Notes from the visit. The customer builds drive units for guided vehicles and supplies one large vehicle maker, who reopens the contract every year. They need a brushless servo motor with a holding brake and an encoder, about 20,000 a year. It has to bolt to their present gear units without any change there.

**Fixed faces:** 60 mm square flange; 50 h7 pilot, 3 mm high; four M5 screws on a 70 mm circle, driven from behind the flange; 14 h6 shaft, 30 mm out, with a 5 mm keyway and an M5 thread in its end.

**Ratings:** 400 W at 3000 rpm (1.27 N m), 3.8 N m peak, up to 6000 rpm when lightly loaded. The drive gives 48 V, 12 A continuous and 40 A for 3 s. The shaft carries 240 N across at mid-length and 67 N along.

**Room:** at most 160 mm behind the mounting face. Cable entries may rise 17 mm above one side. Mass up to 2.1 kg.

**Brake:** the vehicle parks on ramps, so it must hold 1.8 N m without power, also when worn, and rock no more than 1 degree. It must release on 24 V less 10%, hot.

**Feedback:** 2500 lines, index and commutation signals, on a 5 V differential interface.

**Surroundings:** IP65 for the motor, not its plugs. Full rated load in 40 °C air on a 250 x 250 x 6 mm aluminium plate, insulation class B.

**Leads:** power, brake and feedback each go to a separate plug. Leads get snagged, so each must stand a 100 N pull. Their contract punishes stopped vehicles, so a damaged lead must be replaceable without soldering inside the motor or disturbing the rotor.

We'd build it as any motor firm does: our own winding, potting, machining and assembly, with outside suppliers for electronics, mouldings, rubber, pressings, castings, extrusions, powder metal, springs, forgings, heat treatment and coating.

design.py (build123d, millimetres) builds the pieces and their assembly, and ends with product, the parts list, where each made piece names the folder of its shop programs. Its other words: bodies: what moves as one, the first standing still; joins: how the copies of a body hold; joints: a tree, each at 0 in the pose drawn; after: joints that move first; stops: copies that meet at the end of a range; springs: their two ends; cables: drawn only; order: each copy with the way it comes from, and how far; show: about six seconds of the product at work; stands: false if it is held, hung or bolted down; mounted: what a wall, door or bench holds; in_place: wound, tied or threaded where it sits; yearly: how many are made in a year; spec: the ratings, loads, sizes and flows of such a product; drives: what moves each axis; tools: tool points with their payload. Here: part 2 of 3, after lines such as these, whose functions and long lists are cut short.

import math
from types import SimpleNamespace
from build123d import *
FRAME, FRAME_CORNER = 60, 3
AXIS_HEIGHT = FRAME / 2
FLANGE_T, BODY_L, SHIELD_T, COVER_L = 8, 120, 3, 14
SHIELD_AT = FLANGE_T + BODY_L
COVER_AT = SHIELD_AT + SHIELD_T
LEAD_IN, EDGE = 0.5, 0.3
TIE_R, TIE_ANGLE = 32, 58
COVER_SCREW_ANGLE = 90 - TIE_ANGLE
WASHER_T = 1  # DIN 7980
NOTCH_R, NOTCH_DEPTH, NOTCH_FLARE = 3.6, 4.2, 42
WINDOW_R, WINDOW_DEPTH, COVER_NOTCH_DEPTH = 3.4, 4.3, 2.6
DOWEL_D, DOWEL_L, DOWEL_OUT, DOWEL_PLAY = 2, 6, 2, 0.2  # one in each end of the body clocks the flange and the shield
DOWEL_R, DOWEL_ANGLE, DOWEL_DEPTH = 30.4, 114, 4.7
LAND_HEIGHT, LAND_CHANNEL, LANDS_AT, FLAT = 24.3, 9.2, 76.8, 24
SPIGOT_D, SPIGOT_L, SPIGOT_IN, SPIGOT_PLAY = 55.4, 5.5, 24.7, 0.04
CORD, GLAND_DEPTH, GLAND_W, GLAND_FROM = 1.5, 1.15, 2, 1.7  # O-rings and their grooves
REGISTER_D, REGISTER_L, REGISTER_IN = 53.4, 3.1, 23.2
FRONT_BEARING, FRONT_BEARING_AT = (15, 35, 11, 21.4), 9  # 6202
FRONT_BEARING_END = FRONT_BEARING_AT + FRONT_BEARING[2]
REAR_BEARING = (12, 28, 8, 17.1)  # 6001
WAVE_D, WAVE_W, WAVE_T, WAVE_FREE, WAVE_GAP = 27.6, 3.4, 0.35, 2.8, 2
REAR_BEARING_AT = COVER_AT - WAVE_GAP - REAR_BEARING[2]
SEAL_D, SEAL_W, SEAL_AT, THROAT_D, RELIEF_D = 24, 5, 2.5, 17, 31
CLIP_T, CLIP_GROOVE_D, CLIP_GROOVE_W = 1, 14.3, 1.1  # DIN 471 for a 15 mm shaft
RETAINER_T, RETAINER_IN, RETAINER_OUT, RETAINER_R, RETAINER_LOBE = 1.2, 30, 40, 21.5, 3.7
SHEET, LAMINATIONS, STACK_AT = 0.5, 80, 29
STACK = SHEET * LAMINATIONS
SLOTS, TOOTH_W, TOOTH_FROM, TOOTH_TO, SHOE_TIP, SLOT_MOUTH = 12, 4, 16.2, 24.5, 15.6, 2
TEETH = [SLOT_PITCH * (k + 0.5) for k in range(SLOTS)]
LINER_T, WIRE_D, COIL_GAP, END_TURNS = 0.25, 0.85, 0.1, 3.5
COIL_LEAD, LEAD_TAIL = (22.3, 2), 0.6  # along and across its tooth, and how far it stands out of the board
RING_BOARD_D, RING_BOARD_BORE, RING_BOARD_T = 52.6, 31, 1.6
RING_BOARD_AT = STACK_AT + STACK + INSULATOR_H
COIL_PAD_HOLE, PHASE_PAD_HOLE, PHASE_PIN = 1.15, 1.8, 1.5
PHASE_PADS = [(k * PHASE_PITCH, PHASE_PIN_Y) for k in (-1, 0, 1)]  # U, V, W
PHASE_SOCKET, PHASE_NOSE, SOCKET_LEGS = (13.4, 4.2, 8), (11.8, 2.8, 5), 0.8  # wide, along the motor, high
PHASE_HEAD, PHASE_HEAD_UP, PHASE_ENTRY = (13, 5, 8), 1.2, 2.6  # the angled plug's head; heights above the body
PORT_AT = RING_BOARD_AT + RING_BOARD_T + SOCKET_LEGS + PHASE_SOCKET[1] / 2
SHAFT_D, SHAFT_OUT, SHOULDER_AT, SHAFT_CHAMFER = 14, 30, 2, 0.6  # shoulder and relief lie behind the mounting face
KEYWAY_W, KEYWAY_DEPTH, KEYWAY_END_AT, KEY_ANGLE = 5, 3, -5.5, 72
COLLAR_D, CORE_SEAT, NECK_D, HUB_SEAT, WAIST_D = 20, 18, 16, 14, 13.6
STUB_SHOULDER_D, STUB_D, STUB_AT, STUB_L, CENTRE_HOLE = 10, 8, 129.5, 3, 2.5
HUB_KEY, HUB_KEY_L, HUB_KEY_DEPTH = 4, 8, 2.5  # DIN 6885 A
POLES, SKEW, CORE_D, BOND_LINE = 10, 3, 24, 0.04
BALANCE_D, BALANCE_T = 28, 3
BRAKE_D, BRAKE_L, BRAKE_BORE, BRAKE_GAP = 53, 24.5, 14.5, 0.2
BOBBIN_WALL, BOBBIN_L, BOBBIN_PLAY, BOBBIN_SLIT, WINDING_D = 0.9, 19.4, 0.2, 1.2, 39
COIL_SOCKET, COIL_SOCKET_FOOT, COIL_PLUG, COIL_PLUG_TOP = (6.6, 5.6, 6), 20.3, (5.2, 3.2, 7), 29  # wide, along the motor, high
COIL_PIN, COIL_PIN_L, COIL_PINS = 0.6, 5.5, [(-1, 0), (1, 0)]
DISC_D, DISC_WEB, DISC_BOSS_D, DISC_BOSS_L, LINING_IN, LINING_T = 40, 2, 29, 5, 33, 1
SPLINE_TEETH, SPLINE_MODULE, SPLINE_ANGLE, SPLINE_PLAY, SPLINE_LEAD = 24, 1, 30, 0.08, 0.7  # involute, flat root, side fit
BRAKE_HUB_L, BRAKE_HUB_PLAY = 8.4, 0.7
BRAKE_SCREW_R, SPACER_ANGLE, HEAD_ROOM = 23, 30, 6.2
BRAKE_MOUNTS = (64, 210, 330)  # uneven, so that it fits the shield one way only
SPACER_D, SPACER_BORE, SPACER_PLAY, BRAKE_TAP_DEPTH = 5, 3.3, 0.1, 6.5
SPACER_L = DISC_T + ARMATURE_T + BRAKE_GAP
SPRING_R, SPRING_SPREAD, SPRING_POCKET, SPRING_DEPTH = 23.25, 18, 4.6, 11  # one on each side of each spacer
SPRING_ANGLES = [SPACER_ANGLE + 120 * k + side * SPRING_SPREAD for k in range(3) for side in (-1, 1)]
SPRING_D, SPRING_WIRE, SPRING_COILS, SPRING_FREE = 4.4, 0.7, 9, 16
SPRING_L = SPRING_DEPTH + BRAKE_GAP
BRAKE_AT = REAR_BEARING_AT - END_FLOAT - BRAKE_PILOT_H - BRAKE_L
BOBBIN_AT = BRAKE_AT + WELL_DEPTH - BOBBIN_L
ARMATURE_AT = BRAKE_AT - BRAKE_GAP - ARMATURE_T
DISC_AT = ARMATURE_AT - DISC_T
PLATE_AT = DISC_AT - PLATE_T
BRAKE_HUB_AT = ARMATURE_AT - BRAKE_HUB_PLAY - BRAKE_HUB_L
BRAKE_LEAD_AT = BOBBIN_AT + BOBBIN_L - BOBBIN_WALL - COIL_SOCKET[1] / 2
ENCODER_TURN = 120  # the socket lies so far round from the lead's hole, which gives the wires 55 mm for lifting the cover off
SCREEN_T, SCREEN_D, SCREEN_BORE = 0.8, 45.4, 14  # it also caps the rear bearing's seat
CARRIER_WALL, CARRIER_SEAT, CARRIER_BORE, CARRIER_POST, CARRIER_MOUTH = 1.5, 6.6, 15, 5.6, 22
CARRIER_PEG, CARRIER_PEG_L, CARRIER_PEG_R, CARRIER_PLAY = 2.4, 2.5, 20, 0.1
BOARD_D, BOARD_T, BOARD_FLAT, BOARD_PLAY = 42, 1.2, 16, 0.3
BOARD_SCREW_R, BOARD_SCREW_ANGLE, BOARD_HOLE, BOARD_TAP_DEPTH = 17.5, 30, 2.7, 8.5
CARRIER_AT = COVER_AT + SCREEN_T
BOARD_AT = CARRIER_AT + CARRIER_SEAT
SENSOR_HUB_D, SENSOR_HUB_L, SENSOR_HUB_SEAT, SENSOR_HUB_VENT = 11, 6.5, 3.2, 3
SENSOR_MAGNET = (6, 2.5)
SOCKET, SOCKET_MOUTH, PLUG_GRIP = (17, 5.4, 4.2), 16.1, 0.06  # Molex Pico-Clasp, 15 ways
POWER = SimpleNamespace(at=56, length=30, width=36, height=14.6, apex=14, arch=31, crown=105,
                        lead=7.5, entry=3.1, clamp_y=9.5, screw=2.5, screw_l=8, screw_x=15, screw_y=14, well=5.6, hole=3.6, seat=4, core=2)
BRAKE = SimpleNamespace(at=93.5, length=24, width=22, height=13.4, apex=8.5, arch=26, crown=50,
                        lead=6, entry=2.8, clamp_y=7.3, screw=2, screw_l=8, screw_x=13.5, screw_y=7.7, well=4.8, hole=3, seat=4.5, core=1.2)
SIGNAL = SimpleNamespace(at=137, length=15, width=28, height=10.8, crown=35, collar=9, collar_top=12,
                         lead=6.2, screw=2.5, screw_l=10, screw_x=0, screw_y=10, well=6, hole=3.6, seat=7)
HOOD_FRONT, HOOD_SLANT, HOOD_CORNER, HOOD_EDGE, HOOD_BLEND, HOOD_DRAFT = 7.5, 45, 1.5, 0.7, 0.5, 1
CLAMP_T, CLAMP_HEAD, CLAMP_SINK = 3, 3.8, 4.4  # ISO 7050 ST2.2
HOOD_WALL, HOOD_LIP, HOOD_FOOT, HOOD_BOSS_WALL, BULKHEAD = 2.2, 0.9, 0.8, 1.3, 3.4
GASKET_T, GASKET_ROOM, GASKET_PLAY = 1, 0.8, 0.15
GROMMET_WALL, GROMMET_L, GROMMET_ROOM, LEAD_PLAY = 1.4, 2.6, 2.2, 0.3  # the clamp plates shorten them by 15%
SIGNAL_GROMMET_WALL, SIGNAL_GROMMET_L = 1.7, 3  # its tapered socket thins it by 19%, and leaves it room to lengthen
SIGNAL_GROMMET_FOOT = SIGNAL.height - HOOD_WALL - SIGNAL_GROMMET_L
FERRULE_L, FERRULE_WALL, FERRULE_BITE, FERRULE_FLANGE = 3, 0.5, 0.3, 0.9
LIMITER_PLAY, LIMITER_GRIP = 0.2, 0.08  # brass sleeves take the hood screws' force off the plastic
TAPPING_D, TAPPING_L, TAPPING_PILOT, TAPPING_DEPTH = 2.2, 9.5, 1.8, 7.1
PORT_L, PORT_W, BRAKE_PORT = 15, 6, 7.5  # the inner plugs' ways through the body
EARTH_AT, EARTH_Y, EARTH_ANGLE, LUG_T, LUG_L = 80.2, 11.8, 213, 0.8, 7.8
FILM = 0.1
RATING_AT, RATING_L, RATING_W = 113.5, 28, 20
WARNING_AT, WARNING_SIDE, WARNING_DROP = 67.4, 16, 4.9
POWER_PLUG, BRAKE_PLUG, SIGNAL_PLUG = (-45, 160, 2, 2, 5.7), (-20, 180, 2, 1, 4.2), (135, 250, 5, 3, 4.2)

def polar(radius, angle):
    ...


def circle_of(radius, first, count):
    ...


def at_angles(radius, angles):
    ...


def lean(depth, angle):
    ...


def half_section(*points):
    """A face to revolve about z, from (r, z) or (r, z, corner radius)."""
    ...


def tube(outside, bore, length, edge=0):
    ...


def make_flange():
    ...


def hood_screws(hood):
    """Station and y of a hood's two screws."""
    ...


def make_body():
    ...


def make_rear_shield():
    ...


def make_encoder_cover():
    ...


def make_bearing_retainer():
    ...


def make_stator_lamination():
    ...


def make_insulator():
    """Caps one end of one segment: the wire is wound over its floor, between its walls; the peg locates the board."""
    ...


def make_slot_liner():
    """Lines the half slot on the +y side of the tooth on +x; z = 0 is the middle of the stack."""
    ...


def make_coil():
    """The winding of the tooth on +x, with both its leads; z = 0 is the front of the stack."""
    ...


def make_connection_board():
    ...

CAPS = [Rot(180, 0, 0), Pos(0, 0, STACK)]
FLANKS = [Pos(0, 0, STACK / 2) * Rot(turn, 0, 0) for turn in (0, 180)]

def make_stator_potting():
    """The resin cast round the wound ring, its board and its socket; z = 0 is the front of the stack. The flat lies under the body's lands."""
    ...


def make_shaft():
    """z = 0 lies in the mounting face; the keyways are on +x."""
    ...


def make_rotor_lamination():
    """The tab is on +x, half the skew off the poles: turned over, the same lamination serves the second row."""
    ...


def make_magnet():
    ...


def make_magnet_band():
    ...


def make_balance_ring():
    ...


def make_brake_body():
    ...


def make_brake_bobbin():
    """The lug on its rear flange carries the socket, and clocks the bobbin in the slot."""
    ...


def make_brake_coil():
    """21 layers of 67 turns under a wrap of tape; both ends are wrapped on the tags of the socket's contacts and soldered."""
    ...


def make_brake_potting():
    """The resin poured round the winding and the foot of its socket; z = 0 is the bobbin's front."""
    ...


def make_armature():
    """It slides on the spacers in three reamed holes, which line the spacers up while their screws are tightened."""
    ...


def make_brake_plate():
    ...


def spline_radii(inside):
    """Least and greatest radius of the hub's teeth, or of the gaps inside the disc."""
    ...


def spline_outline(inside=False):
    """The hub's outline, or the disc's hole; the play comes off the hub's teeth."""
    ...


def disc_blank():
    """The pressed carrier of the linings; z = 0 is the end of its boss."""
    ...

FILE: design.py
def disc_mouth():
    low, high = spline_radii(inside=True)
    return [(high + 0.1, 0), (low - 0.1, SPLINE_LEAD)]


def make_friction_disc():
    """Its long boss finds the hub before the shield's spigot enters the body."""
    with BuildPart() as disc:
        add(disc_blank())
        revolve(half_section((0, 0), *disc_mouth(), (0, SPLINE_LEAD)), Axis.Z, mode=Mode.SUBTRACT)
    return disc.part


def make_brake_lining():
    return tube(DISC_D, LINING_IN, LINING_T)


def hub_bore(stock=0):
    """The brake hub's bore with its keyway, on +x."""
    with BuildSketch() as bore:
        Circle(HUB_SEAT / 2 - stock)
        RectangleRounded(HUB_SEAT / 2 - HUB_KEY_DEPTH + HUB_KEY + 0.3, HUB_KEY + 0.04, 0.2, align=(Align.MIN, Align.CENTER))
    return bore.sketch


def brake_hub_blank(stock=0):
    with BuildPart() as hub:
        extrude(spline_outline(), BRAKE_HUB_L, dir=(0, 0, 1))
        extrude(hub_bore(stock), BRAKE_HUB_L, mode=Mode.SUBTRACT)
    return hub.part


def brake_hub_turned():
    """The bore from its lead-in, and the lead-in of the teeth at the other end."""
    low, high = spline_radii(inside=False)
    return SimpleNamespace(bore=[(HUB_SEAT / 2 + 0.4, 0), (HUB_SEAT / 2, 0.4), (HUB_SEAT / 2, BRAKE_HUB_L)],
                           nose=[(low - 0.1, BRAKE_HUB_L), (high + 0.1, BRAKE_HUB_L - SPLINE_LEAD)])


def make_brake_hub():
    cut = brake_hub_turned()
    with BuildPart() as hub:
        add(brake_hub_blank())
        revolve(half_section((0, 0), *cut.bore[:2], (0, 0.4)), Axis.Z, mode=Mode.SUBTRACT)
        revolve(half_section(*cut.nose, (cut.nose[1][0], BRAKE_HUB_L)), Axis.Z, mode=Mode.SUBTRACT)
    return hub.part


def make_brake_spacer():
    return tube(SPACER_D, SPACER_BORE, SPACER_L)


def make_brake_spring():
    return tube(SPRING_D, SPRING_D - 2 * SPRING_WIRE, SPRING_L)


# ======================================================================== encoder
def make_encoder_hub():
    """Brass, so that the shaft doesn't lead the brake's field to the magnet."""
    pocket, floor, vent = SENSOR_MAGNET[0] / 2 + 0.05, SENSOR_HUB_L - SENSOR_MAGNET[1], SENSOR_HUB_VENT / 2
    r, seat = SENSOR_HUB_D / 2, STUB_D / 2
    with BuildPart() as hub:
        revolve(half_section(
            (seat + EDGE, 0), (r - EDGE, 0), (r, EDGE), (r, SENSOR_HUB_L - EDGE), (r - EDGE, SENSOR_HUB_L), (pocket + EDGE, SENSOR_HUB_L),
            (pocket, SENSOR_HUB_L - EDGE), (pocket, floor), (vent, floor), (vent, SENSOR_HUB_SEAT), (seat, SENSOR_HUB_SEAT), (seat, EDGE)), Axis.Z)
    return hub.part


def make_encoder_screen():
    with BuildPart() as screen:
        add(tube(SCREEN_D, SCREEN_BORE, SCREEN_T))
        with PolarLocations(CARRIER_PEG_R, 2):
            Hole(CARRIER_PEG / 2 + 2 * CARRIER_PLAY)
        with PolarLocations(BOARD_SCREW_R, 3, BOARD_SCREW_ANGLE):
            Hole((BOARD_HOLE + 0.2) / 2)
    return screen.part


def make_encoder_carrier():
    """A cup whose two pegs centre and clock it in the shield and whose rim centres the board; open on +y for the plug."""
    top, bore, inside = CARRIER_SEAT + BOARD_T, CARRIER_BORE / 2, (BOARD_D + BOARD_PLAY) / 2
    slope = lean(top, HOOD_DRAFT)
    with BuildPart() as carrier:
        revolve(half_section(
            (bore, 0), (inside + CARRIER_WALL + slope, 0), (inside + CARRIER_WALL, top), (inside, top), (inside - slope, CARRIER_WALL, 0.6),
            (bore + 0.1, CARRIER_WALL)), Axis.Z)
        with PolarLocations(CARRIER_PEG_R, 2):
            Cylinder(CARRIER_PEG / 2, CARRIER_PEG_L, align=(Align.CENTER, Align.CENTER, Align.MAX))
        chamfer(carrier.edges().group_by(Axis.Z)[0], EDGE)
        with BuildSketch(Plane.XY.offset(CARRIER_SEAT)):
            with PolarLocations(BOARD_SCREW_R, 3, BOARD_SCREW_ANGLE):
                Circle(CARRIER_POST / 2)
                Rectangle(inside - BOARD_SCREW_R + 0.5, CARRIER_WALL - 0.3, align=(Align.MIN, Align.CENTER))
        extrude(amount=CARRIER_WALL / 2 - CARRIER_SEAT, taper=-HOOD_DRAFT)
        with BuildSketch(Plane.XY.offset(CARRIER_WALL)):
            with Locations((0, inside)):
                Rectangle(CARRIER_MOUTH, CARRIER_MOUTH / 2)
        extrude(amount=top, taper=-HOOD_DRAFT, mode=Mode.SUBTRACT)
        with PolarLocations(BOARD_SCREW_R, 3, BOARD_SCREW_ANGLE):
            Hole(BOARD_HOLE / 2)
    return carrier.part


def encoder_board_outline():
    with BuildSketch() as outline:
        Circle(BOARD_D / 2)
        with Locations((0, BOARD_FLAT)):
            Rectangle(BOARD_D, BOARD_D, align=(Align.CENTER, Align.MIN), mode=Mode.SUBTRACT)
    return outline.sketch


def make_encoder_board():
    with BuildPart() as board:
        extrude(encoder_board_outline(), BOARD_T)
        with PolarLocations(BOARD_SCREW_R, 3, BOARD_SCREW_ANGLE):
            Hole(BOARD_HOLE / 2)
    return board.part


# ======================================================================== hoods
def hood_plan(hood, inset=0, z=0):
    """The hood's footprint, or what lies a distance inside it."""
    with BuildSketch(Plane.XY.offset(z)) as plan:
        with Locations((0 if hood is SIGNAL else hood.length / 2, 0)):
            RectangleRounded(hood.length - 2 * inset, hood.width - 2 * inset, max(HOOD_CORNER - inset, 0.7))
    return plan.sketch


def dome(hood, inset=0):
    """What lies under the hood's top, which is arched along the motor and crowned across it."""
    centre = hood.height - hood.crown
    with BuildPart() as under:
        if hood is SIGNAL:
            with Locations((0, 0, centre)):
                Cylinder(hood.crown - inset, 2 * hood.length, rotation=(0, 90, 0))
        else:
            with BuildSketch(Plane.XZ):
                with Locations((hood.apex, centre - hood.crown + hood.arch)):
                    Circle(hood.arch - inset)
                    Rectangle(2 * hood.arch, hood.arch, align=(Align.CENTER, Align.MAX), mode=Mode.INTERSECT)
            revolve(axis=Axis((0, 0, centre), (1, 0, 0)))
    return under.part


def slant(hood, depth=0):
    """The slanted face, or a plane that far behind it; its origin is on the lead, its z points out along it."""
    face = Plane((hood.entry, 0, HOOD_FRONT + lean(hood.entry, HOOD_SLANT)), x_dir=(0, 1, 0),
                 z_dir=Vector(0, 0, 1).rotate(Axis.Y, -HOOD_SLANT))
    return face.offset(-depth)


def hood_skin(hood):
    """The hood and its clamp plate as one solid."""
    with BuildPart() as skin:
        extrude(hood_plan(hood), hood.height + 1, taper=HOOD_DRAFT)
        add(dome(hood), mode=Mode.INTERSECT)
        crown = max(skin.faces().filter_by(lambda f: f.center().Z > hood.height * 0.7), key=lambda f: f.area)
        fillet(crown.edges(), 0.4 if hood is SIGNAL else HOOD_EDGE)
        if hood is not SIGNAL:
            split(bisect_by=slant(hood), keep=Keep.BOTTOM)
            fillet(skin.faces().filter_by(slant(hood))[0].edges(), HOOD_BLEND)
    return skin.part


def gasket_seat(hood, play=0):
    """The recess inside the hood's lip; it leaves a foot under each screw, which stands on the metal."""
    with BuildSketch() as seat:
        add(hood_plan(hood, HOOD_LIP + play))
        with Locations(*[(hood.screw_x, side * (hood.screw_y + hood.well)) for side in (1, -1)]):
            SlotCenterToCenter(2 * hood.well, hood.hole + 2 * (HOOD_FOOT + play), rotation=90, mode=Mode.SUBTRACT)
    return seat.sketch


def hood_room(hood):
    """The hollow under a hood: the gasket's recess, and the room for the wires, round the bosses."""
    with BuildPart() as room:
        extrude(hood_plan(hood, HOOD_WALL), hood.height, taper=HOOD_DRAFT)
        add(dome(hood, HOOD_WALL), mode=Mode.INTERSECT)
        with BuildSketch():
            with Locations(*[(hood.screw_x, side * (hood.screw_y + hood.well)) for side in (1, -1)]):
                SlotCenterToCenter(2 * hood.well, hood.well + 2 * HOOD_BOSS_WALL - 0.4, rotation=90)
        extrude(amount=hood.height, taper=-HOOD_DRAFT, mode=Mode.SUBTRACT)
        if hood is SIGNAL:
            with BuildSketch():
                Circle(hood.lead / 2 + GROMMET_WALL + HOOD_BOSS_WALL)
                Rectangle(hood.length, HOOD_BOSS_WALL + 1)
                Rectangle(HOOD_BOSS_WALL + 1, hood.width)
            extrude(amount=hood.height, taper=-HOOD_DRAFT, mode=Mode.SUBTRACT)
        else:
            split(bisect_by=slant(hood, CLAMP_T + BULKHEAD), keep=Keep.BOTTOM)
            tip = slant(hood, CLAMP_T + TAPPING_DEPTH).origin
            with BuildSketch(Plane.XY.offset(tip.Z - TAPPING_D + 0.6)):
                with Locations((0, hood.clamp_y), (0, -hood.clamp_y)):
                    RectangleRounded(hood.screw_x, 2 * TAPPING_D, 0.8, align=(Align.MIN, Align.CENTER))
            extrude(amount=hood.height, taper=-HOOD_DRAFT, mode=Mode.SUBTRACT)
        extrude(gasket_seat(hood), GASKET_ROOM)
    return room.part


def screw_wells(hood):
    """The counterbored holes of a hood's two screws and their sleeves."""
    seat = hood.seat
    floor = hood.well / 2 - lean(hood.height - seat, 0.6)
    with BuildPart() as well:
        revolve(half_section((0, 0), (hood.hole / 2, 0), (hood.hole / 2, seat), (floor, seat),
                             (hood.well / 2, hood.height), (0, hood.height)), Axis.Z)
    return [Pos(hood.screw_x, side * hood.screw_y) * well.part for side in (1, -1)]


def hood_moulding(hood):
    """A slanted hood before the holes in its bulkhead are drilled."""
    with BuildPart() as shell:
        add(hood_skin(hood))
        split(bisect_by=slant(hood, CLAMP_T), keep=Keep.BOTTOM)
        add([hood_room(hood), *screw_wells(hood)], mode=Mode.SUBTRACT)
    return shell.part


def slanted_hood(hood):
    with BuildPart() as shell:
        add(hood_moulding(hood))
        with Locations(slant(hood, CLAMP_T)):
            CounterBoreHole((hood.lead + LEAD_PLAY) / 2, hood.lead / 2 + GROMMET_WALL, GROMMET_ROOM, BULKHEAD + 1)
            with Locations((hood.clamp_y, 0), (-hood.clamp_y, 0)):
                Hole(TAPPING_PILOT / 2, TAPPING_DEPTH)
    return shell.part


def clamp_plate(hood):
    """The slanted front of a hood, which squeezes the grommet on to the lead; z = 0 is the seam."""
    with BuildPart() as plate:
        with Locations(slant(hood, CLAMP_T).location.inverse()):
            add(hood_skin(hood))
        split(bisect_by=Plane.XY)
        Hole((hood.lead + LEAD_PLAY) / 2)
        with Locations((hood.clamp_y, 0, CLAMP_T), (-hood.clamp_y, 0, CLAMP_T)):
            CounterSinkHole(TAPPING_D / 2 + 0.1, CLAMP_SINK / 2, counter_sink_angle=90)
    return plate.part


def make_power_hood():
    return slanted_hood(POWER)


def make_brake_hood():
    return slanted_hood(BRAKE)


def make_power_clamp():
    return clamp_plate(POWER)


def make_brake_clamp():
    return clamp_plate(BRAKE)


def make_encoder_hood():
    hood, bore, socket = SIGNAL, (SIGNAL.lead + LEAD_PLAY) / 2, SIGNAL.lead / 2 + GROMMET_WALL
    ceiling = hood.height - HOOD_WALL
    with BuildPart() as shell:
        add(hood_skin(hood))
        revolve(half_section((0, ceiling), (hood.collar / 2, ceiling), (hood.collar / 2 - 0.1, hood.collar_top, 0.4), (0, hood.collar_top)), Axis.Z)
        fillet(shell.edges(Select.NEW), HOOD_BLEND)
        add([hood_room(hood), *screw_wells(hood)], mode=Mode.SUBTRACT)
        revolve(half_section((0, 0), (socket + 0.1, 0), (socket - 0.05, ceiling), (bore, ceiling), (bore + 0.1, hood.collar_top),
                             (0, hood.collar_top)), Axis.Z, mode=Mode.SUBTRACT)
    return shell.part


def gasket_face(hood):
    """Lies inside the hood's lip; notched for its feet, with a window for the wires."""
    with BuildSketch() as face:
        add(gasket_seat(hood, GASKET_PLAY))
        if hood is POWER:
            front, back = hood.screw_x - hood.well, hood.length - HOOD_WALL - GASKET_PLAY
            near, far = PORT_L / 2 + LEAD_PLAY, hood.width / 2 - HOOD_WALL - 3 * GASKET_PLAY
            with BuildSketch(mode=Mode.SUBTRACT) as window:
                Polygon((front, -near), (back, -near), (back, far), (hood.screw_x + hood.well - 1, far), (hood.screw_x + 3, near + 2.5),
                        (front, near), align=None)
                fillet(window.vertices(), 1.5)
        else:
            with Locations((BRAKE_LEAD_AT - hood.at if hood is BRAKE else 0, 0)):
                Circle(((BRAKE_PORT if hood is BRAKE else hood.lead) + LEAD_PLAY) / 2, mode=Mode.SUBTRACT)
    return face.sketch


def gasket(hood):
    with BuildPart() as sheet:
        extrude(gasket_face(hood), GASKET_T)
    return sheet.part


def make_power_gasket():
    return gasket(POWER)


def make_brake_gasket():
    return gasket(BRAKE)


def make_encoder_gasket():
    return gasket(SIGNAL)


def make_rating_label():
    with BuildPart() as label:
        with BuildSketch():
            RectangleRounded(RATING_L, RATING_W - 0.4, 2)
        extrude(amount=FILM)
    return label.part


def make_warning_label():
    with BuildPart() as label:
        with BuildSketch() as triangle:
            RegularPolygon(WARNING_SIDE / math.sqrt(3), 3, rotation=90)
            fillet(triangle.vertices(), 0.4)
        extrude(amount=FILM)
    return label.part


# ======================================================================== bought parts
def make_cap_screw(length):
    """ISO 4762 M3."""
    with BuildPart() as screw:
        revolve(half_section((0, -length), (1.15, -length), (1.5, 0.35 - length), (1.5, 0), (2.75, 0), (2.75, 2.7), (2.5, 3), (0, 3)), Axis.Z)
        with BuildSketch(Plane.XY.offset(3)):
            RegularPolygon(1.25, 6, major_radius=False)
        extrude(amount=-1.65, mode=Mode.SUBTRACT)
    return screw.part


def cross_recess(top, span):
    with BuildPart() as recess:
        with BuildSketch(Plane.XY.offset(top)):
            Rectangle(span, span / 4)
            Rectangle(span / 4, span)
        extrude(amount=-span / 2)
        with Locations((0, 0, top - span / 4)):
            Cone(span / 5, span * 0.55, span / 2, mode=Mode.INTERSECT)
    return recess.part


def make_pan_screw(d, length):
    """ISO 7045."""
    head, high = {2: (4, 1.6), 2.5: (5, 2.1), 3: (5.6, 2.4)}[d]
    tip = 0.12 * d
    with BuildPart() as screw:
        revolve(half_section((0, -length), (d / 2 - tip, -length), (d / 2, tip - length), (d / 2, 0), (head / 2, 0),
                             (head / 2, high * 0.6, high * 0.4), (head * 0.29, high), (0, high)), Axis.Z)
        add(cross_recess(high, head * 0.52), mode=Mode.SUBTRACT)
    return screw.part


def make_button_screw(length):
    """ISO 7380 M3."""
    with BuildPart() as screw:
        revolve(half_section((0, -length), (1.15, -length), (1.5, 0.35 - length), (1.5, 0), (2.85, 0), (2.85, 0.3), (2.2, 1.2), (1.3, 1.65), (0, 1.65)), Axis.Z)
        with BuildSketch(Plane.XY.offset(1.65)):
            RegularPolygon(1, 6, major_radius=False)
        extrude(amount=-1.1, mode=Mode.SUBTRACT)
    return screw.part


def make_clamp_screw():
    """Countersunk tapping screw; z = 0 is the top of its head."""
    r, head, sink = TAPPING_D / 2, CLAMP_HEAD / 2, CLAMP_SINK / 2
    with BuildPart() as screw:
        revolve(half_section((0, -TAPPING_L), (0.6, -TAPPING_L), (r, 0.8 - TAPPING_L), (r, r - sink), (head, head - sink), (head, 0), (0, 0)), Axis.Z)
        add(cross_recess(0, 2.3), mode=Mode.SUBTRACT)
    return screw.part


def make_spring_washer():
    with BuildPart() as washer:
        add(tube(5.6, 3.1, WASHER_T))
        Box(4, 0.3, 4, align=(Align.MIN, Align.CENTER, Align.CENTER), mode=Mode.SUBTRACT)
    return washer.part


def make_inner_ring(bearing):
    return tube(bearing[3], bearing[0], bearing[2])


def make_outer_ring(bearing):
    with BuildPart() as ring:
        add(tube(bearing[1], bearing[3] + 0.4, bearing[2]))
        chamfer(ring.edges().filter_by(GeomType.CIRCLE).group_by(SortBy.RADIUS)[-1], 0.3)
    return ring.part


def make_shaft_seal():
    """Its lip points to the outside and is drawn into the shaft, on which it presses."""
    lip, r = FRONT_BEARING[0] / 2 - 0.15, SEAL_D / 2 + 0.1
    with BuildPart() as seal:
        revolve(half_section((r - 0.4, 0), (r, 0.5), (r, SEAL_W), (lip + 0.9, SEAL_W), (lip + 0.9, 3.2), (lip, 1.4), (lip + 0.7, 0.6),
                             (lip + 1.9, 0.6), (lip + 1.9, SEAL_W - 1.3), (r - 1.3, SEAL_W - 1.3), (r - 1.3, 0)), Axis.Z)
    return seal.part


def make_o_ring(seat):
    """For the groove of a spigot of that diameter."""
    with BuildPart() as ring:
        Torus((o_ring_bore(seat) + CORD) / 2, CORD / 2)
    return ring.part


def o_ring_bore(seat):
    return round(seat - 2 * GLAND_DEPTH)


def make_circlip():
    with BuildPart() as clip:
        with BuildSketch():
            with Locations((-0.5, 0)):
                Circle(CLIP_GROOVE_D / 2 + 1.7)
            with PolarLocations(CLIP_GROOVE_D / 2 + 1.6, 2, -15, 60):
                Circle(1.8)
                Circle(0.85, mode=Mode.SUBTRACT)
            Circle(CLIP_GROOVE_D / 2, mode=Mode.SUBTRACT)
            Rectangle(CLIP_GROOVE_D, 1.4, align=(Align.MIN, Align.CENTER), mode=Mode.SUBTRACT)
        extrude(amount=CLIP_T)
    return clip.part


def make_wave_washer():
    """Three waves; drawn 0.3 higher than the gap that it presses open."""
    thick, high, outside = WAVE_T, WAVE_GAP + 0.3, WAVE_D / 2
    rims = [Edge.make_spline([Vector(*polar(r, a), (WAVE_GAP - thick) / 2 + (high - thick) / 2 * math.cos(math.radians(3 * a)))
                              for a in range(0, 360, 15)], periodic=True) for r in (outside - WAVE_W, outside)]
    with BuildPart() as washer:
        add(Solid.extrude(Face.make_surface_from_curves(*rims), (0, 0, thick)))
    return washer.part


def make_hub_key():
    with BuildPart() as key:
        with BuildSketch(Plane.YZ.offset(HUB_SEAT / 2 - HUB_KEY_DEPTH)):
            SlotOverall(HUB_KEY_L, HUB_KEY, rotation=90)
        extrude(amount=HUB_KEY)
    return key.part


def make_encoder_magnet():
    with BuildPart() as magnet:
        Cylinder(SENSOR_MAGNET[0] / 2, SENSOR_MAGNET[1], align=(Align.CENTER, Align.CENTER, Align.MIN))
        chamfer(magnet.edges().filter_by(GeomType.CIRCLE), 0.15)
    return magnet.part


def grommet_sizes(hood):
    """Outside, bore and length."""
    wall, length = (SIGNAL_GROMMET_WALL, SIGNAL_GROMMET_L) if hood is SIGNAL else (GROMMET_WALL, GROMMET_L)
    return hood.lead + 2 * wall, hood.lead, length


def make_grommet(hood):
    return tube(*grommet_sizes(hood), EDGE if hood is SIGNAL else 0)


def make_ferrule(hood):
    """As crimped; its flange stands on z = 0."""
    bore, flange = hood.lead / 2 - FERRULE_BITE, hood.lead / 2 + FERRULE_FLANGE
    with BuildPart() as ferrule:
        revolve(half_section((bore + FERRULE_BITE, 0), (flange, 0), (flange, -FERRULE_WALL), (bore + FERRULE_WALL, -FERRULE_WALL),
                             (bore + FERRULE_WALL, -FERRULE_L), (bore, -FERRULE_L), (bore, -FERRULE_BITE)), Axis.Z)
    return ferrule.part


def limiter_sizes(hood):
    """Outside, bore and length."""
    return hood.hole + LIMITER_GRIP, hood.screw + LIMITER_PLAY, hood.seat


def make_limiter(hood):
    return tube(*limiter_sizes(hood))


def make_dowel():
    with BuildPart() as dowel:
        Cylinder(DOWEL_D / 2, DOWEL_L, align=(Align.CENTER, Align.CENTER, Align.MIN))
        chamfer(dowel.edges().filter_by(GeomType.CIRCLE), 0.2)
    return dowel.part


def keyed_nose(size, grow=0):
    """The nose of a plug, or the pocket for it, down from y = 0; two cut corners key it."""
    wide, thick, deep = size
    with BuildPart() as nose:
        Box(wide + grow, deep, thick, align=(Align.CENTER, Align.MAX, Align.CENTER))
        chamfer(nose.edges().filter_by(Axis.Y).group_by(Axis.Z)[0], 0.8)
    return nose.part


def make_phase_socket():
    """Its mouth, at y = 0, faces +y; its three pins point to -z, through the board."""
    wide, thick, high = PHASE_SOCKET
    with BuildPart() as socket:
        Box(wide, high, thick, align=(Align.CENTER, Align.MAX, Align.CENTER))
        add(keyed_nose(PHASE_NOSE), mode=Mode.SUBTRACT)
        with Locations(*[(x, y - FLAT, -thick / 2) for x, y in PHASE_PADS]):
            Cylinder(PHASE_PIN / 2, SOCKET_LEGS + RING_BOARD_T + LEAD_TAIL, align=(Align.CENTER, Align.CENTER, Align.MAX))
    return socket.part


def make_phase_plug():
    """Angled: its neck reaches down through the port, and the cores enter its head from the front. The hood keeps it from backing out."""
    wide, thick, high = PHASE_HEAD
    neck = FRAME / 2 - FLAT + PHASE_HEAD_UP
    with BuildPart() as plug:
        with Locations((0, neck, 0)):
            Box(wide, high, thick, align=(Align.CENTER, Align.MIN, Align.CENTER))
            fillet(plug.edges().group_by(Axis.Y)[-1], 1)
            add(keyed_nose((*PHASE_NOSE[:2], neck + PHASE_NOSE[2]), PLUG_GRIP))
    return plug.part


def make_coil_contact():
    """A square pin whose solder tag, below y = 0, lies on the winding."""
    with BuildPart() as contact:
        Box(COIL_PIN, COIL_PIN_L, COIL_PIN, align=(Align.CENTER, Align.MIN, Align.CENTER))
        Box(2 * COIL_PIN, COIL_SOCKET_FOOT - WINDING_D / 2 + 0.02, COIL_SOCKET[1] - 1, align=(Align.CENTER, Align.MAX, Align.CENTER))
    return contact.part


def coil_contacts(place):
    contact = make_coil_contact()
    return [place * Pos(*pin) * contact for pin in COIL_PINS]


def make_coil_socket():
    """Its foot, at y = 0, faces the winding."""
    wide, thick, high = COIL_SOCKET
    with BuildPart() as socket:
        Box(wide, high, thick, align=(Align.CENTER, Align.MIN, Align.CENTER))
        with Locations((0, COIL_PLUG_TOP - COIL_SOCKET_FOOT, 0)):
            add(keyed_nose(COIL_PLUG), mode=Mode.SUBTRACT)
        add(coil_contacts(Pos()), mode=Mode.SUBTRACT)
    return socket.part


def make_coil_plug():
    """Its top is at y = 0; the tab by which it is gripped stands out of the port."""
    with BuildPart() as plug:
        add(keyed_nose(COIL_PLUG, PLUG_GRIP))
        with Locations((0, -1.5, COIL_PLUG[1] / 2)):
            Box(3, 6, 0.9, align=(Align.CENTER, Align.MIN, Align.MIN))
        add(coil_contacts(Pos(0, COIL_SOCKET_FOOT - COIL_PLUG_TOP + EDGE)), mode=Mode.SUBTRACT)
    return plug.part


def make_earth_lug():
    with BuildPart() as lug:
        with BuildSketch():
            Circle(2.8)
            Rectangle(7, 2, align=(Align.MIN, Align.CENTER))
            Circle(1.6, mode=Mode.SUBTRACT)
        extrude(amount=LUG_T)
        with BuildSketch(Plane.YZ.offset(LUG_L - 4)):
            with Locations((0, 1.9)):
                Circle(1.7)
                Circle(1.1, mode=Mode.SUBTRACT)
        extrude(amount=4)
    return lug.part


def make_board_socket():
    """Its mouth, at y = 0, faces +y; the slot lies off the middle, which keys the plug."""
    width, depth, high = SOCKET
    with BuildPart() as socket:
        Box(width, depth, high, align=(Align.CENTER, Align.MAX, Align.MIN))
        with Locations((0, 0, 0.4)):
            Box(width - 1.4, 3, 1.9, align=(Align.CENTER, Align.MAX, Align.MIN), mode=Mode.SUBTRACT)
    return socket.part


def make_board_plug():
    width, _, high = SOCKET
    with BuildPart() as plug:
        Box(width - 1, 2, high - 0.1, align=(Align.CENTER, Align.MIN, Align.MIN))
        with Locations((0, 0, 0.4)):
            Box(width - 1.4 + PLUG_GRIP, 3, 1.9, align=(Align.CENTER, Align.MAX, Align.MIN))
    return plug.part


def plug_height(plug):
    return plug[3] * plug[4] + 2.4


def make_plug(plug):
    """A latching plug with a tower for each contact; the lead enters at y = 0, and one chamfered tower keys it."""
    _, _, across, up, pitch = plug
    width, high, shell = across * pitch + 2.4, plug_height(plug), 14
    with BuildPart() as housing:
        Box(width, shell, high, align=(Align.CENTER, Align.MIN, Align.MIN))
        fillet(housing.edges().filter_by(Axis.Y), 0.8)
        with BuildSketch(Plane.XZ.offset(-shell)) as towers:
            with Locations((0, high / 2)):
                with GridLocations(pitch, pitch, across, up):
                    Rectangle(pitch - 0.6, pitch - 0.6)
                    Circle(pitch / 4, mode=Mode.SUBTRACT)
            chamfer(max(towers.vertices(), key=lambda v: v.X + v.Y), 0.9)
        extrude(amount=-9)
        with BuildSketch(Plane.YZ):
            Polygon((8, high), (10, high), (10, high + 1.6), (18, high + 1.6), (18, high + 0.4), (20.5, high + 2), (20.5, high + 2.8),
                    (3, high + 2.8), (3, high + 1.6), (8, high + 1.6), align=None)
        extrude(amount=1.8, both=True)
    return housing.part


# ======================================================================== assembly
def station(at, turn=0, flip=False):
    """On the motor's axis, z to the rear; flip turns the piece over about its x."""
    return Pos(at, 0, AXIS_HEIGHT) * Plane.YZ.location * Rot(0, 0, turn) * Rot(180 * flip, 0, 0)


def placed(at, places, flip=False):
    return [station(at) * Pos(x, y) * Rot(180 * flip, 0, 0) for x, y in places]


def around(at, radius, first, count, flip=False):
    return placed(at, circle_of(radius, first, count), flip)


def on_top(at, y=0, up=0):
    return Pos(at, y, FRAME + up)


def on_slant(hood, depth, y=0):
    return on_top(hood.at) * slant(hood, depth).location * Pos(y, 0)


def on_side(at, drop=0):
    return Pos(at, -FRAME / 2, AXIS_HEIGHT - drop) * Rot(90, 0, 0)


ON_BOARD = station(BOARD_AT + BOARD_T, ENCODER_TURN) * Rot(0, 180, 0)  # the board's parts face the magnet
SOCKET_PLACE = ON_BOARD * Pos(0, SOCKET_MOUTH, BOARD_T)
ROW = LAMINATIONS // 2
FERRULE_DEPTH = CLAMP_T + BULKHEAD  # the depth of a ferrule's flange behind the slanted face

if __name__ == "__main__":
    stator_lamination, rotor_lamination = make_stator_lamination(), make_rotor_lamination()
    insulator, liner, coil, magnet = make_insulator(), make_slot_liner(), make_coil(), make_magnet()
    balance_ring, spacer, spring = make_balance_ring(), make_brake_spacer(), make_brake_spring()
    body_o_ring, washer, clamp_screw = make_o_ring(SPIGOT_D), make_spring_washer(), make_clamp_screw()
    tie_screw, plate_screw, brake_screw = make_cap_screw(12), make_button_screw(16), make_cap_screw(30)
    retainer_screw, cover_screw, board_screw = make_button_screw(6), make_pan_screw(3, 20), make_pan_screw(2.5, 16)
    power_screw, brake_hood_screw, signal_screw = [make_pan_screw(hood.screw, hood.screw_l) for hood in (POWER, BRAKE, SIGNAL)]
    power_limiter, brake_limiter, signal_limiter = [make_limiter(hood) for hood in (POWER, BRAKE, SIGNAL)]
    dowel, lining = make_dowel(), make_brake_lining()
    gland = GLAND_FROM + GLAND_W / 2

    seats = [*around(NOTCH_DEPTH, TIE_R, TIE_ANGLE, 4, flip=True), *around(COVER_AT, TIE_R, TIE_ANGLE, 4),
             *around(COVER_AT + COVER_L - COVER_NOTCH_DEPTH, TIE_R, COVER_SCREW_ANGLE, 4), on_top(EARTH_AT, EARTH_Y, LUG_T)]
    assembly = Compound(children=[
        station(0) * make_flange(),  # Flange-1
        station(FLANGE_T) * make_body(),  # Body-1
        station(SHIELD_AT) * make_rear_shield(),  # Rear shield-1
        station(COVER_AT) * make_encoder_cover(),  # Encoder cover-1
        *[station(at) * body_o_ring for at in (FLANGE_T + gland, SHIELD_AT - gland)],  # Body O-ring
        station(COVER_AT + GLAND_W / 2) * make_o_ring(REGISTER_D),  # Cover O-ring-1
        *[station(at) * Pos(*polar(DOWEL_R, DOWEL_ANGLE)) * dowel for at in (FLANGE_T - DOWEL_OUT, SHIELD_AT + DOWEL_OUT - DOWEL_L)],  # Dowel
        *[seat * washer for seat in seats],  # Spring washer
        *[seat * Pos(0, 0, WASHER_T) * tie_screw for seat in seats[:8]],  # Housing screw
        *[seat * Pos(0, 0, WASHER_T) * cover_screw for seat in seats[8:12]],  # Cover screw
        station(SEAL_AT) * make_shaft_seal(),  # Shaft seal-1
        station(FRONT_BEARING_AT) * make_outer_ring(FRONT_BEARING),  # Front bearing outer ring-1
        station(FRONT_BEARING_AT) * make_inner_ring(FRONT_BEARING),  # Front bearing inner ring-1
        station(FRONT_BEARING_AT - CLIP_T) * make_circlip(),  # Circlip-1
        station(FRONT_BEARING_END) * make_bearing_retainer(),  # Bearing retainer-1
        *[place * retainer_screw for place in around(FRONT_BEARING_END + RETAINER_T, RETAINER_R, 90, 3)],  # Retainer screw
        station(REAR_BEARING_AT) * make_outer_ring(REAR_BEARING),  # Rear bearing outer ring-1
        station(REAR_BEARING_AT) * make_inner_ring(REAR_BEARING),  # Rear bearing inner ring-1
        station(COVER_AT - WAVE_GAP) * make_wave_washer(),  # Wave washer-1
        *[station(STACK_AT + k * SHEET, tooth) * stator_lamination for tooth in TEETH for k in range(LAMINATIONS)],  # Stator lamination
        *[station(STACK_AT, tooth) * cap * insulator for tooth in TEETH for cap in CAPS],  # Insulator
        *[station(STACK_AT, tooth) * flank * liner for tooth in TEETH for flank in FLANKS],  # Slot liner
        *[station(STACK_AT, tooth) * coil for tooth in TEETH],  # Coil
        station(RING_BOARD_AT) * make_connection_board(),  # Connection board-1
        station(PORT_AT) * Pos(0, FLAT) * make_phase_socket(),  # Phase socket-1
        station(PORT_AT) * Pos(0, FLAT) * make_phase_plug(),  # Phase plug-1
        station(STACK_AT) * make_stator_potting(),  # Stator potting-1
        station(0, KEY_ANGLE) * make_shaft(),  # Shaft-1
        *[station(STACK_AT + (k + (k >= ROW)) * SHEET, KEY_ANGLE, k >= ROW) * rotor_lamination for k in range(LAMINATIONS)],  # Rotor lamination
        *[station(STACK_AT + row * STACK / 2, KEY_ANGLE + SKEW * (0.5 - row) + k * 360 / POLES) * magnet for row in (0, 1) for k in range(POLES)],  # Magnet
        station(STACK_AT) * make_magnet_band(),  # Magnet band-1
        *[station(at) * balance_ring for at in (STACK_AT - BALANCE_T, STACK_AT + STACK)],  # Balance ring
        station(BRAKE_HUB_AT + BRAKE_HUB_L / 2, KEY_ANGLE) * make_hub_key(),  # Hub key-1
        station(BRAKE_HUB_AT, KEY_ANGLE) * make_brake_hub(),  # Brake hub-1
        station(DISC_AT + LINING_T - DISC_BOSS_L, KEY_ANGLE) * make_friction_disc(),  # Friction disc-1
        *[station(at) * lining for at in (DISC_AT, ARMATURE_AT - LINING_T)],  # Brake lining
        station(BRAKE_AT) * make_brake_body(),  # Brake body-1
        station(BOBBIN_AT) * make_brake_bobbin(),  # Brake bobbin-1
        station(BOBBIN_AT) * make_brake_coil(),  # Brake coil-1
        station(BOBBIN_AT) * make_brake_potting(),  # Brake potting-1
        station(BRAKE_LEAD_AT) * Pos(0, COIL_SOCKET_FOOT) * make_coil_socket(),  # Coil socket-1
        *coil_contacts(station(BRAKE_LEAD_AT) * Pos(0, COIL_SOCKET_FOOT)),  # Coil contact
        station(BRAKE_LEAD_AT) * Pos(0, COIL_PLUG_TOP) * make_coil_plug(),  # Coil plug-1
        *[place * spring for place in placed(BRAKE_AT - BRAKE_GAP, at_angles(SPRING_R, SPRING_ANGLES))],  # Brake spring
        station(ARMATURE_AT) * make_armature(),  # Armature-1
        *[place * spacer for place in around(DISC_AT, BRAKE_SCREW_R, SPACER_ANGLE, 3)],  # Brake spacer
        station(PLATE_AT) * make_brake_plate(),  # Brake plate-1
        *[place * plate_screw for place in around(PLATE_AT, BRAKE_SCREW_R, SPACER_ANGLE, 3, flip=True)],  # Brake plate screw
        *[place * brake_screw for place in placed(BRAKE_AT, at_angles(BRAKE_SCREW_R, BRAKE_MOUNTS), flip=True)],  # Brake screw
        station(STUB_AT) * make_encoder_hub(),  # Encoder hub-1
        station(STUB_AT + SENSOR_HUB_L - SENSOR_MAGNET[1]) * make_encoder_magnet(),  # Encoder magnet-1
        station(COVER_AT, ENCODER_TURN) * make_encoder_screen(),  # Encoder screen-1
        station(CARRIER_AT, ENCODER_TURN) * make_encoder_carrier(),  # Encoder carrier-1
        ON_BOARD * make_encoder_board(),  # Encoder board-1
        SOCKET_PLACE * make_board_socket(),  # Board socket-1
        SOCKET_PLACE * make_board_plug(),  # Board plug-1
        *[place * board_screw for place in around(BOARD_AT + BOARD_T, BOARD_SCREW_R, BOARD_SCREW_ANGLE, 3)],  # Board screw
        on_top(EARTH_AT, EARTH_Y) * Rot(0, 0, EARTH_ANGLE) * make_earth_lug(),  # Earth lug-1
        seats[12] * Pos(0, 0, WASHER_T) * make_pan_screw(3, 6),  # Earth screw-1
        on_top(POWER.at) * make_power_gasket(),  # Power gasket-1
        on_top(POWER.at) * make_power_hood(),  # Power hood-1
        *[on_top(at, y) * power_limiter for at, y in hood_screws(POWER)],  # Power hood sleeve
        on_slant(POWER, FERRULE_DEPTH) * make_ferrule(POWER),  # Power ferrule-1
        on_slant(POWER, CLAMP_T + GROMMET_ROOM) * make_grommet(POWER),  # Power grommet-1
        on_slant(POWER, CLAMP_T) * make_power_clamp(),  # Power clamp-1
        *[on_top(at, y, POWER.seat) * power_screw for at, y in hood_screws(POWER)],  # Power hood screw
        on_top(BRAKE.at) * make_brake_gasket(),  # Brake gasket-1
        on_top(BRAKE.at) * make_brake_hood(),  # Brake hood-1
        *[on_top(at, y) * brake_limiter for at, y in hood_screws(BRAKE)],  # Brake hood sleeve
        on_slant(BRAKE, FERRULE_DEPTH) * make_ferrule(BRAKE),  # Brake ferrule-1
        on_slant(BRAKE, CLAMP_T + GROMMET_ROOM) * make_grommet(BRAKE),  # Brake grommet-1
        on_slant(BRAKE, CLAMP_T) * make_brake_clamp(),  # Brake clamp-1
        *[on_top(at, y, BRAKE.seat) * brake_hood_screw for at, y in hood_screws(BRAKE)],  # Brake hood screw
        *[on_slant(hood, 0, side * hood.clamp_y) * clamp_screw for hood in (POWER, BRAKE) for side in (1, -1)],  # Clamp screw
        on_top(SIGNAL.at) * make_encoder_gasket(),  # Encoder gasket-1
        on_top(SIGNAL.at) * make_encoder_hood(),  # Encoder hood-1
        *[on_top(at, y) * signal_limiter for at, y in hood_screws(SIGNAL)],  # Encoder hood sleeve
        on_top(SIGNAL.at, 0, SIGNAL_GROMMET_FOOT) * make_ferrule(SIGNAL),  # Encoder ferrule-1
        on_top(SIGNAL.at, 0, SIGNAL_GROMMET_FOOT) * make_grommet(SIGNAL),  # Encoder grommet-1
        *[on_top(at, y, SIGNAL.seat) * signal_screw for at, y in hood_screws(SIGNAL)],  # Encoder hood screw
        on_side(RATING_AT) * make_rating_label(),  # Rating label-1
        on_side(WARNING_AT, WARNING_DROP) * make_warning_label(),  # Warning label-1
        Pos(*POWER_PLUG[:2]) * make_plug(POWER_PLUG),  # Power plug-1
        Pos(*BRAKE_PLUG[:2]) * make_plug(BRAKE_PLUG),  # Brake plug-1
        Pos(*SIGNAL_PLUG[:2]) * make_plug(SIGNAL_PLUG),  # Encoder plug-1
    ])


# ======================================================================== product
def copies(name, count, first=1):
    return [f"{name}-{k}" for k in range(first, first + count)]


def made(name, material, finish, **more):
    return {name: {"folder": name.lower().replace(" ", "_"), "material": material, "finish": finish, **more}}


def bought(name, what, finish, **more):
    return {name: {"bought": what, "finish": finish, **more}}


FRONT, REAR, UP, NEAR = [-1, 0, 0], [1, 0, 0], [0, 0, 1], [0, -1, 0]
OUTWARD = list(slant(POWER).z_dir)
INWARD = [-v for v in OUTWARD]


def put(names, way, travel):
    return {"put": [names] if isinstance(names, str) else names, "from": way, "travel": travel}


def radial(angle):
    return [0, *polar(1, angle)]


def sems(screws, washers, way, travel):
    """Screws that come with their spring washers on them."""
    groups = [{"group": screw.lower(), "steps": [{"put": [screw]}, put(washer, [-v for v in way], 22)]} for screw, washer in zip(screws, washers)]
    return [*groups, *[put("@" + screw.lower(), way, travel) for screw in screws]]


def cable(d, finish, *way):
    return {"d": d, "finish": finish, "through": [["frame", list(at), list(heading)] for at, heading in way]}


def in_hood(hood, depth, across=0, up=0):
    """A point that far behind the slanted face, on the lead's axis or beside it."""
    return (on_slant(hood, depth) * Pos(across, -up)).position


def in_cover(at, radius, angle, out, onward):
    """A point in the encoder cover, and a heading from its radial and its tangential part."""
    y, z = polar(radius, angle)
    return (at, y, AXIS_HEIGHT + z), Vector(radial(angle)) * out + Vector(radial(angle + 90)) * onward


def at_plug(plug):
    return (plug[0], plug[1], plug_height(plug) / 2), (0, 1, 0)


DOWN = (0, 0, -1)
GROMMET = "cable grommet {1:g}x{0:g}x{2:g} NBR"
POTTING = "filled epoxy potting resin, 1 W/mK, class F, cast under vacuum"
LIMITER = "knurled brass compression limiter {1:g}x{0:g}x{2:g}"
FERRULE = "flanged crimp ferrule for a cable of {:g}, tinned brass"
JACKET = FERRULE_DEPTH + FERRULE_L + 0.3  # how far a lead's jacket reaches into its hood
LAY = POWER.core * 0.55  # the four cores lie in a square
WIRE_RUN = (BOARD_D + BOARD_PLAY + REGISTER_D) / 4 + 0.5  # the radius at which the encoder's wires pass between carrier and cover
SOCKET_ANGLE = 90 + ENCODER_TURN
lug_mouth = (on_top(EARTH_AT, EARTH_Y) * Rot(0, 0, EARTH_ANGLE) * Pos(LUG_L, 0, 1.9)).position
stator_stack, rotor_stack = copies("Stator lamination", SLOTS * LAMINATIONS), copies("Rotor lamination", LAMINATIONS)
coils, magnets, springs = copies("Coil", SLOTS), copies("Magnet", 2 * POLES), copies("Brake spring", len(SPRING_ANGLES))
segments = [SimpleNamespace(name=f"segment {k + 1}", angle=TEETH[k], stack=stator_stack[k * LAMINATIONS:(k + 1) * LAMINATIONS], coil=coils[k],
                            caps=copies("Insulator", 2, 2 * k + 1), liners=copies("Slot liner", 2, 2 * k + 1)) for k in range(SLOTS)]
HOODS = ("Power hood", "Brake hood", "Encoder hood")
spring_washers = copies("Spring washer", 13)

product = {
    "name": "60 mm, 400 W brushless servo motor with holding brake and encoder",
    "yearly": 20000,
    "pieces": {
        **made("Flange", "aluminium A380", "aluminium"),
        **made("Body", "aluminium 6063-T6", "black paint"),
        **made("Rear shield", "aluminium A380", "aluminium"),
        **made("Encoder cover", "aluminium A380", "aluminium"),
        **made("Bearing retainer", "steel DC01", "zinc steel"),
        **made("Stator lamination", "electrical steel M400-50A", "steel"),
        **made("Insulator", "PPS-GF40", "black plastic"),
        **made("Connection board", "FR4", "green plastic"),
        **made("Shaft", "steel C45", "steel"),
        **made("Rotor lamination", "electrical steel M400-50A", "steel"),
        **made("Balance ring", "brass C360", "brass"),
        **made("Brake body", "sintered steel", "blackened steel"),  # a soft magnetic grade, nearly pure iron
        **made("Brake bobbin", "PBT-GF30 V0", "white plastic"),
        **made("Armature", "mild steel S235", "blackened steel"),
        **made("Brake plate", "mild steel S235", "blackened steel"),
        **made("Friction disc", "sintered stainless steel", "stainless steel"),  # austenitic
        **made("Brake hub", "sintered steel", "steel"),
        **made("Brake spacer", "stainless steel 303", "stainless steel"),
        **made("Brake spring", "spring steel", "steel"),
        **made("Encoder hub", "brass C360", "brass"),
        **made("Encoder screen", "galvanised steel DX51D", "zinc steel"),
        **made("Encoder carrier", "PBT-GF30 V0", "black plastic"),
        **made("Encoder board", "FR4", "green plastic"),
        **made("Power hood", "PA6-GF30 V0", "black plastic"),
        **made("Power clamp", "PA6-GF30 V0", "black plastic"),
        **made("Brake hood", "PA6-GF30 V0", "black plastic"),
        **made("Brake clamp", "PA6-GF30 V0", "black plastic"),
        **made("Encoder hood", "PA6-GF30 V0", "black plastic"),
        **made("Power gasket", "rubber NBR", "black rubber"),
        **made("Brake gasket", "rubber NBR", "black rubber"),
        **made("Encoder gasket", "rubber NBR", "black rubber"),
        **made("Rating label", "PET", "white plastic"),
        **made("Warning label", "PET", "#f0dc3c plastic"),
        **bought("Coil", f"enamelled copper wire {WIRE_D} mm, 24 turns, class F", "copper", material="copper", grams=12.6),
        **bought("Slot liner", "aramid paper slot liner 0.25 mm", "#efe6cf plastic", material="card", grams=0.1),
        **bought("Stator potting", POTTING, "black plastic", material="epoxy", grams=32),
        **bought("Brake potting", POTTING, "black plastic", material="epoxy", grams=3.4),
        **bought("Brake lining", f"friction lining ring {DISC_D}x{LINING_IN}x{LINING_T}, resin-bonded aramid, static friction 0.42 on steel",
                 "#5a4632 plastic", material="friction lining", grams=0.8),
        **bought("Magnet", "sintered NdFeB arc magnet N45SH 6.5 x 2.4 x 20, nickel plated", "chrome", material="NdFeB", grams=2.3),
        **bought("Magnet band", "resin-bonded glass-fibre banding tape", "#d8c890 plastic", material="glass fibre", grams=1.4),
        **bought("Brake coil", "enamelled copper wire 0.236 mm, 1400 turns, 24 V 10 W, class F", "copper", material="copper", grams=57),
        **bought("Encoder magnet", "sintered NdFeB disc magnet N35SH {} x {}, magnetised across its diameter, 150 C, nickel plated".format(*SENSOR_MAGNET),
                 "chrome", material="NdFeB", grams=0.5),
        # Clearance C3 leaves them play on their tight seats when the shaft is hot.
        **bought("Front bearing outer ring", "BEARING 6202 C3", "steel", material="bearing steel 100Cr6", grams=33),
        **bought("Front bearing inner ring", "BEARING 6202 C3", "steel", material="bearing steel 100Cr6", grams=12),
        **bought("Rear bearing outer ring", "BEARING 6001 C3", "steel", material="bearing steel 100Cr6", grams=16),
        **bought("Rear bearing inner ring", "BEARING 6001 C3", "steel", material="bearing steel 100Cr6", grams=6),
        **bought("Shaft seal", "radial shaft seal 15x24x5 NBR", "black rubber", material="rubber NBR", grams=2),
        **bought("Body O-ring", f"ORING {o_ring_bore(SPIGOT_D)}x{CORD}", "black rubber"),
        **bought("Cover O-ring", f"ORING {o_ring_bore(REGISTER_D)}x{CORD}", "black rubber"),
        **bought("Circlip", "circlip DIN 471 15x1", "blackened steel", material="spring steel", grams=0.7, flexible=True),
        **bought("Wave washer", f"bearing preload wave spring {WAVE_D - 2 * WAVE_W:g}x{WAVE_D}x{WAVE_T}, {WAVE_FREE} free, 60 N at {WAVE_GAP}", "blackened steel",
                 material="spring steel", grams=0.7, flexible=True),
        **bought("Dowel", f"ISO2338 {DOWEL_D}x{DOWEL_L}", "steel"),
        **bought("Hub key", "parallel key DIN 6885 A 4x4x8", "steel", material="steel C45", grams=0.9),
        **bought("Spring washer", "spring washer DIN 7980 3, captive on its screw", "blackened steel", material="spring steel", grams=0.1),
        **bought("Housing screw", "ISO4762 M3x12", "blackened steel"),
        **bought("Cover screw", "ISO7045 M3x20", "zinc steel"),
        **bought("Retainer screw", "ISO7380 M3x6", "zinc steel"),
        **bought("Brake plate screw", "ISO7380 M3x16 A2-70", "stainless steel", material="stainless steel 304"),
        **bought("Brake screw", "ISO4762 M3x30 A2-70", "stainless steel", material="stainless steel 304"),
        **bought("Board screw", "ISO7045 M2.5x16", "blackened steel"),
        **bought("Earth screw", "ISO7045 M3x6", "zinc steel"),
        **bought("Power hood screw", "ISO7045 M2.5x8", "blackened steel"),
        **bought("Brake hood screw", "ISO7045 M2x8", "blackened steel"),
        **bought("Encoder hood screw", "ISO7045 M2.5x10", "blackened steel"),
        **bought("Clamp screw", "countersunk tapping screw ISO 7050 ST2.2x9.5", "blackened steel", material="steel", grams=0.2,
                 threads=[{"male": True, "d": TAPPING_D, "pitch": -0.8, "from": [0, 0, -1.1], "to": [0, 0, -TAPPING_L]}]),
        **bought("Earth lug", "crimp ring terminal M3 for 1.5 mm2, tinned copper", "zinc steel", material="copper", grams=0.4),
        **bought("Power grommet", GROMMET.format(*grommet_sizes(POWER)), "black rubber", material="rubber NBR", grams=0.1),
        **bought("Brake grommet", GROMMET.format(*grommet_sizes(BRAKE)), "black rubber", material="rubber NBR", grams=0.1),
        **bought("Encoder grommet", GROMMET.format(*grommet_sizes(SIGNAL)), "black rubber", material="rubber NBR", grams=0.15),
        **bought("Power ferrule", FERRULE.format(POWER.lead), "zinc steel", material="brass C260", grams=0.4),
        **bought("Brake ferrule", FERRULE.format(BRAKE.lead), "zinc steel", material="brass C260", grams=0.3),
        **bought("Encoder ferrule", FERRULE.format(SIGNAL.lead), "zinc steel", material="brass C260", grams=0.3),
        **bought("Power hood sleeve", LIMITER.format(*limiter_sizes(POWER)), "brass", material="brass C360", grams=0.2),
        **bought("Brake hood sleeve", LIMITER.format(*limiter_sizes(BRAKE)), "brass", material="brass C360", grams=0.1),
        **bought("Encoder hood sleeve", LIMITER.format(*limiter_sizes(SIGNAL)), "brass", material="brass C360", grams=0.3),
        **bought("Phase socket", "keyed angled board socket, 3 ways, 4 pitch, 20 A (45 A for 3 s), 140 C", "#efe6cf plastic", material="PPS-GF40", grams=1.3),
        **bought("Phase plug", "keyed angled cable plug, 3 ways, 4 pitch, 20 A (45 A for 3 s), 140 C", "#efe6cf plastic", material="PPS-GF40", grams=2.5),
        **bought("Coil socket", "keyed header, 2 ways, 2 pitch, 3 A, 140 C", "#efe6cf plastic", material="PPS-GF40", grams=0.2),
        **bought("Coil contact", "header contact with solder tag, tinned brass, 3 A", "zinc steel", material="brass C260", grams=0.05),
        **bought("Coil plug", "keyed cable plug with pull tab, 2 ways, 2 pitch, 3 A, 140 C", "#efe6cf plastic", material="PPS-GF40", grams=0.2),
        **bought("Board socket", "Molex Pico-Clasp socket 202396-1507, 15 ways, 1 A, 105 C", "#efe6cf plastic", material="PA6", grams=0.3),
        **bought("Board plug", "Molex Pico-Clasp plug 501330-1500, 15 ways, 1 A, 105 C", "white plastic", material="PA6", grams=0.2),
        **bought("Power plug", "keyed latching power plug, 4 ways, 5.7 pitch, 26 A (40 A for 3 s)", "white plastic", material="PA6", grams=6),
        **bought("Brake plug", "keyed latching plug, 2 ways, 4.2 pitch, 9 A", "white plastic", material="PA6", grams=2),
        **bought("Encoder plug", "keyed latching signal plug, 15 ways, 4.2 pitch", "white plastic", material="PA6", grams=9),
    },
    "bodies": {
        "frame": ["Flange-1"],
        "rotor": ["Shaft-1", *rotor_stack, *magnets, "Magnet band-1", *copies("Balance ring", 2), "Front bearing inner ring-1",
                  "Rear bearing inner ring-1", "Circlip-1", "Hub key-1", "Brake hub-1", "Friction disc-1", *copies("Brake lining", 2),
                  "Encoder hub-1", "Encoder magnet-1"],
        "armature": ["Armature-1"],
    },
    "joins": [
        *[[a, b, "glue"] for stack in (*[s.stack for s in segments], rotor_stack) for a, b in zip(stack, stack[1:])],  # baked bonding varnish
        # A bonded shrink fit: the ring, wet with retaining compound, goes into the body at 180 C; half of the fit is left at 100 C.
        *[[lamination, "Body-1", "glue"] for s in segments for lamination in (s.stack[0], s.stack[-1])],
        *[[lamination, "Shaft-1", "glue"] for lamination in rotor_stack],
        *[[cap, end, "glue"] for s in segments for cap, end in zip(s.caps, (s.stack[0], s.stack[-1]))],
        *[[s.coil, s.caps[1], "tie"] for s in segments],
        *[[copy, "Stator potting-1", "glue"] for s in segments for copy in (s.coil, *s.caps, *s.liners)],
        *[[copy, "Connection board-1", "solder"] for copy in (*coils, "Phase socket-1")],
        *[[magnet, f"Balance ring-{1 + k // POLES}", "glue"] for k, magnet in enumerate(magnets)],
        *[["Magnet band-1", magnet, "glue"] for magnet in magnets],
        *[[copy, "Shaft-1", "press"] for copy in (*copies("Balance ring", 2), "Front bearing inner ring-1", "Rear bearing inner ring-1")],
        ["Brake hub-1", "Shaft-1", "glue"], ["Encoder hub-1", "Shaft-1", "glue"],  # retaining compound; the key carries the brake's torque
        ["Encoder magnet-1", "Encoder hub-1", "glue"],
        *[[lining, "Friction disc-1", "glue"] for lining in copies("Brake lining", 2)],  # hot bonded, then ground to 4 within 0.02 over both
        ["Shaft seal-1", "Flange-1", "press"], ["Front bearing outer ring-1", "Flange-1", "glue"],  # retaining compound, against creep
        *[[dowel, "Body-1", "press"] for dowel in copies("Dowel", 2)],
        *[[sleeve, f"{hood}-1", "press"] for hood in HOODS for sleeve in copies(f"{hood} sleeve", 2)],
        ["Encoder grommet-1", "Encoder hood-1", "press"],
        ["Brake coil-1", "Brake bobbin-1", "tie"], ["Coil socket-1", "Brake bobbin-1", "glue"],
        *[[contact, "Brake coil-1", "solder"] for contact in copies("Coil contact", 2)],
        *[[copy, "Brake potting-1", "glue"] for copy in ("Brake body-1", "Brake bobbin-1", "Brake coil-1", "Coil socket-1")],
        ["Phase plug-1", "Phase socket-1", "press"], ["Coil plug-1", "Coil socket-1", "press"],
        ["Board socket-1", "Encoder board-1", "solder"], ["Board plug-1", "Board socket-1", "press"],
        ["Rating label-1", "Body-1", "glue"], ["Warning label-1", "Body-1", "glue"],
    ],
    "joints": [
        {"name": "shaft", "type": "hinge", "on": "frame", "moves": "rotor", "at": [0, 0, AXIS_HEIGHT], "axis": REAR, "after": {"brake": BRAKE_GAP}},
        # The brake's coil draws the armature to 0.2, and the springs return it.
        {"name": "brake", "type": "slide", "on": "frame", "moves": "armature", "at": [ARMATURE_AT, 0, AXIS_HEIGHT], "axis": REAR, "range": [0, BRAKE_GAP]},
    ],
    "stops": [{"joint": "brake", "at": 0, "between": ["Armature-1", "Brake lining-2"]},
              {"joint": "brake", "at": BRAKE_GAP, "between": ["Armature-1", "Brake body-1"]}],
    "springs": [{"copy": spring, "from": ["frame", [BRAKE_AT + SPRING_DEPTH, y, AXIS_HEIGHT + z]],
                 "to": ["armature", [BRAKE_AT - BRAKE_GAP, y, AXIS_HEIGHT + z]]} for spring, (y, z) in zip(springs, at_angles(SPRING_R, SPRING_ANGLES))],
    # Warm, 12 A gives 1.27 N m at the shaft, which is 400 W at 3000 rpm, and 40 A gives 3.8 N m.
    # 48 V runs it to about 4800 rpm, and to 6000 with the field weakened.
    "drives": [{"joint": "shaft", "by": ["Coil-1", "Magnet-1"], "rated": 1.27, "peak": 3.8, "speed": 36000, "brake": True}],
    "tools": [{"on": "Shaft-1", "at": [-SHAFT_OUT / 2, 0, AXIS_HEIGHT], "payload_kg": 24}],  # the 240 N that the shaft may carry across
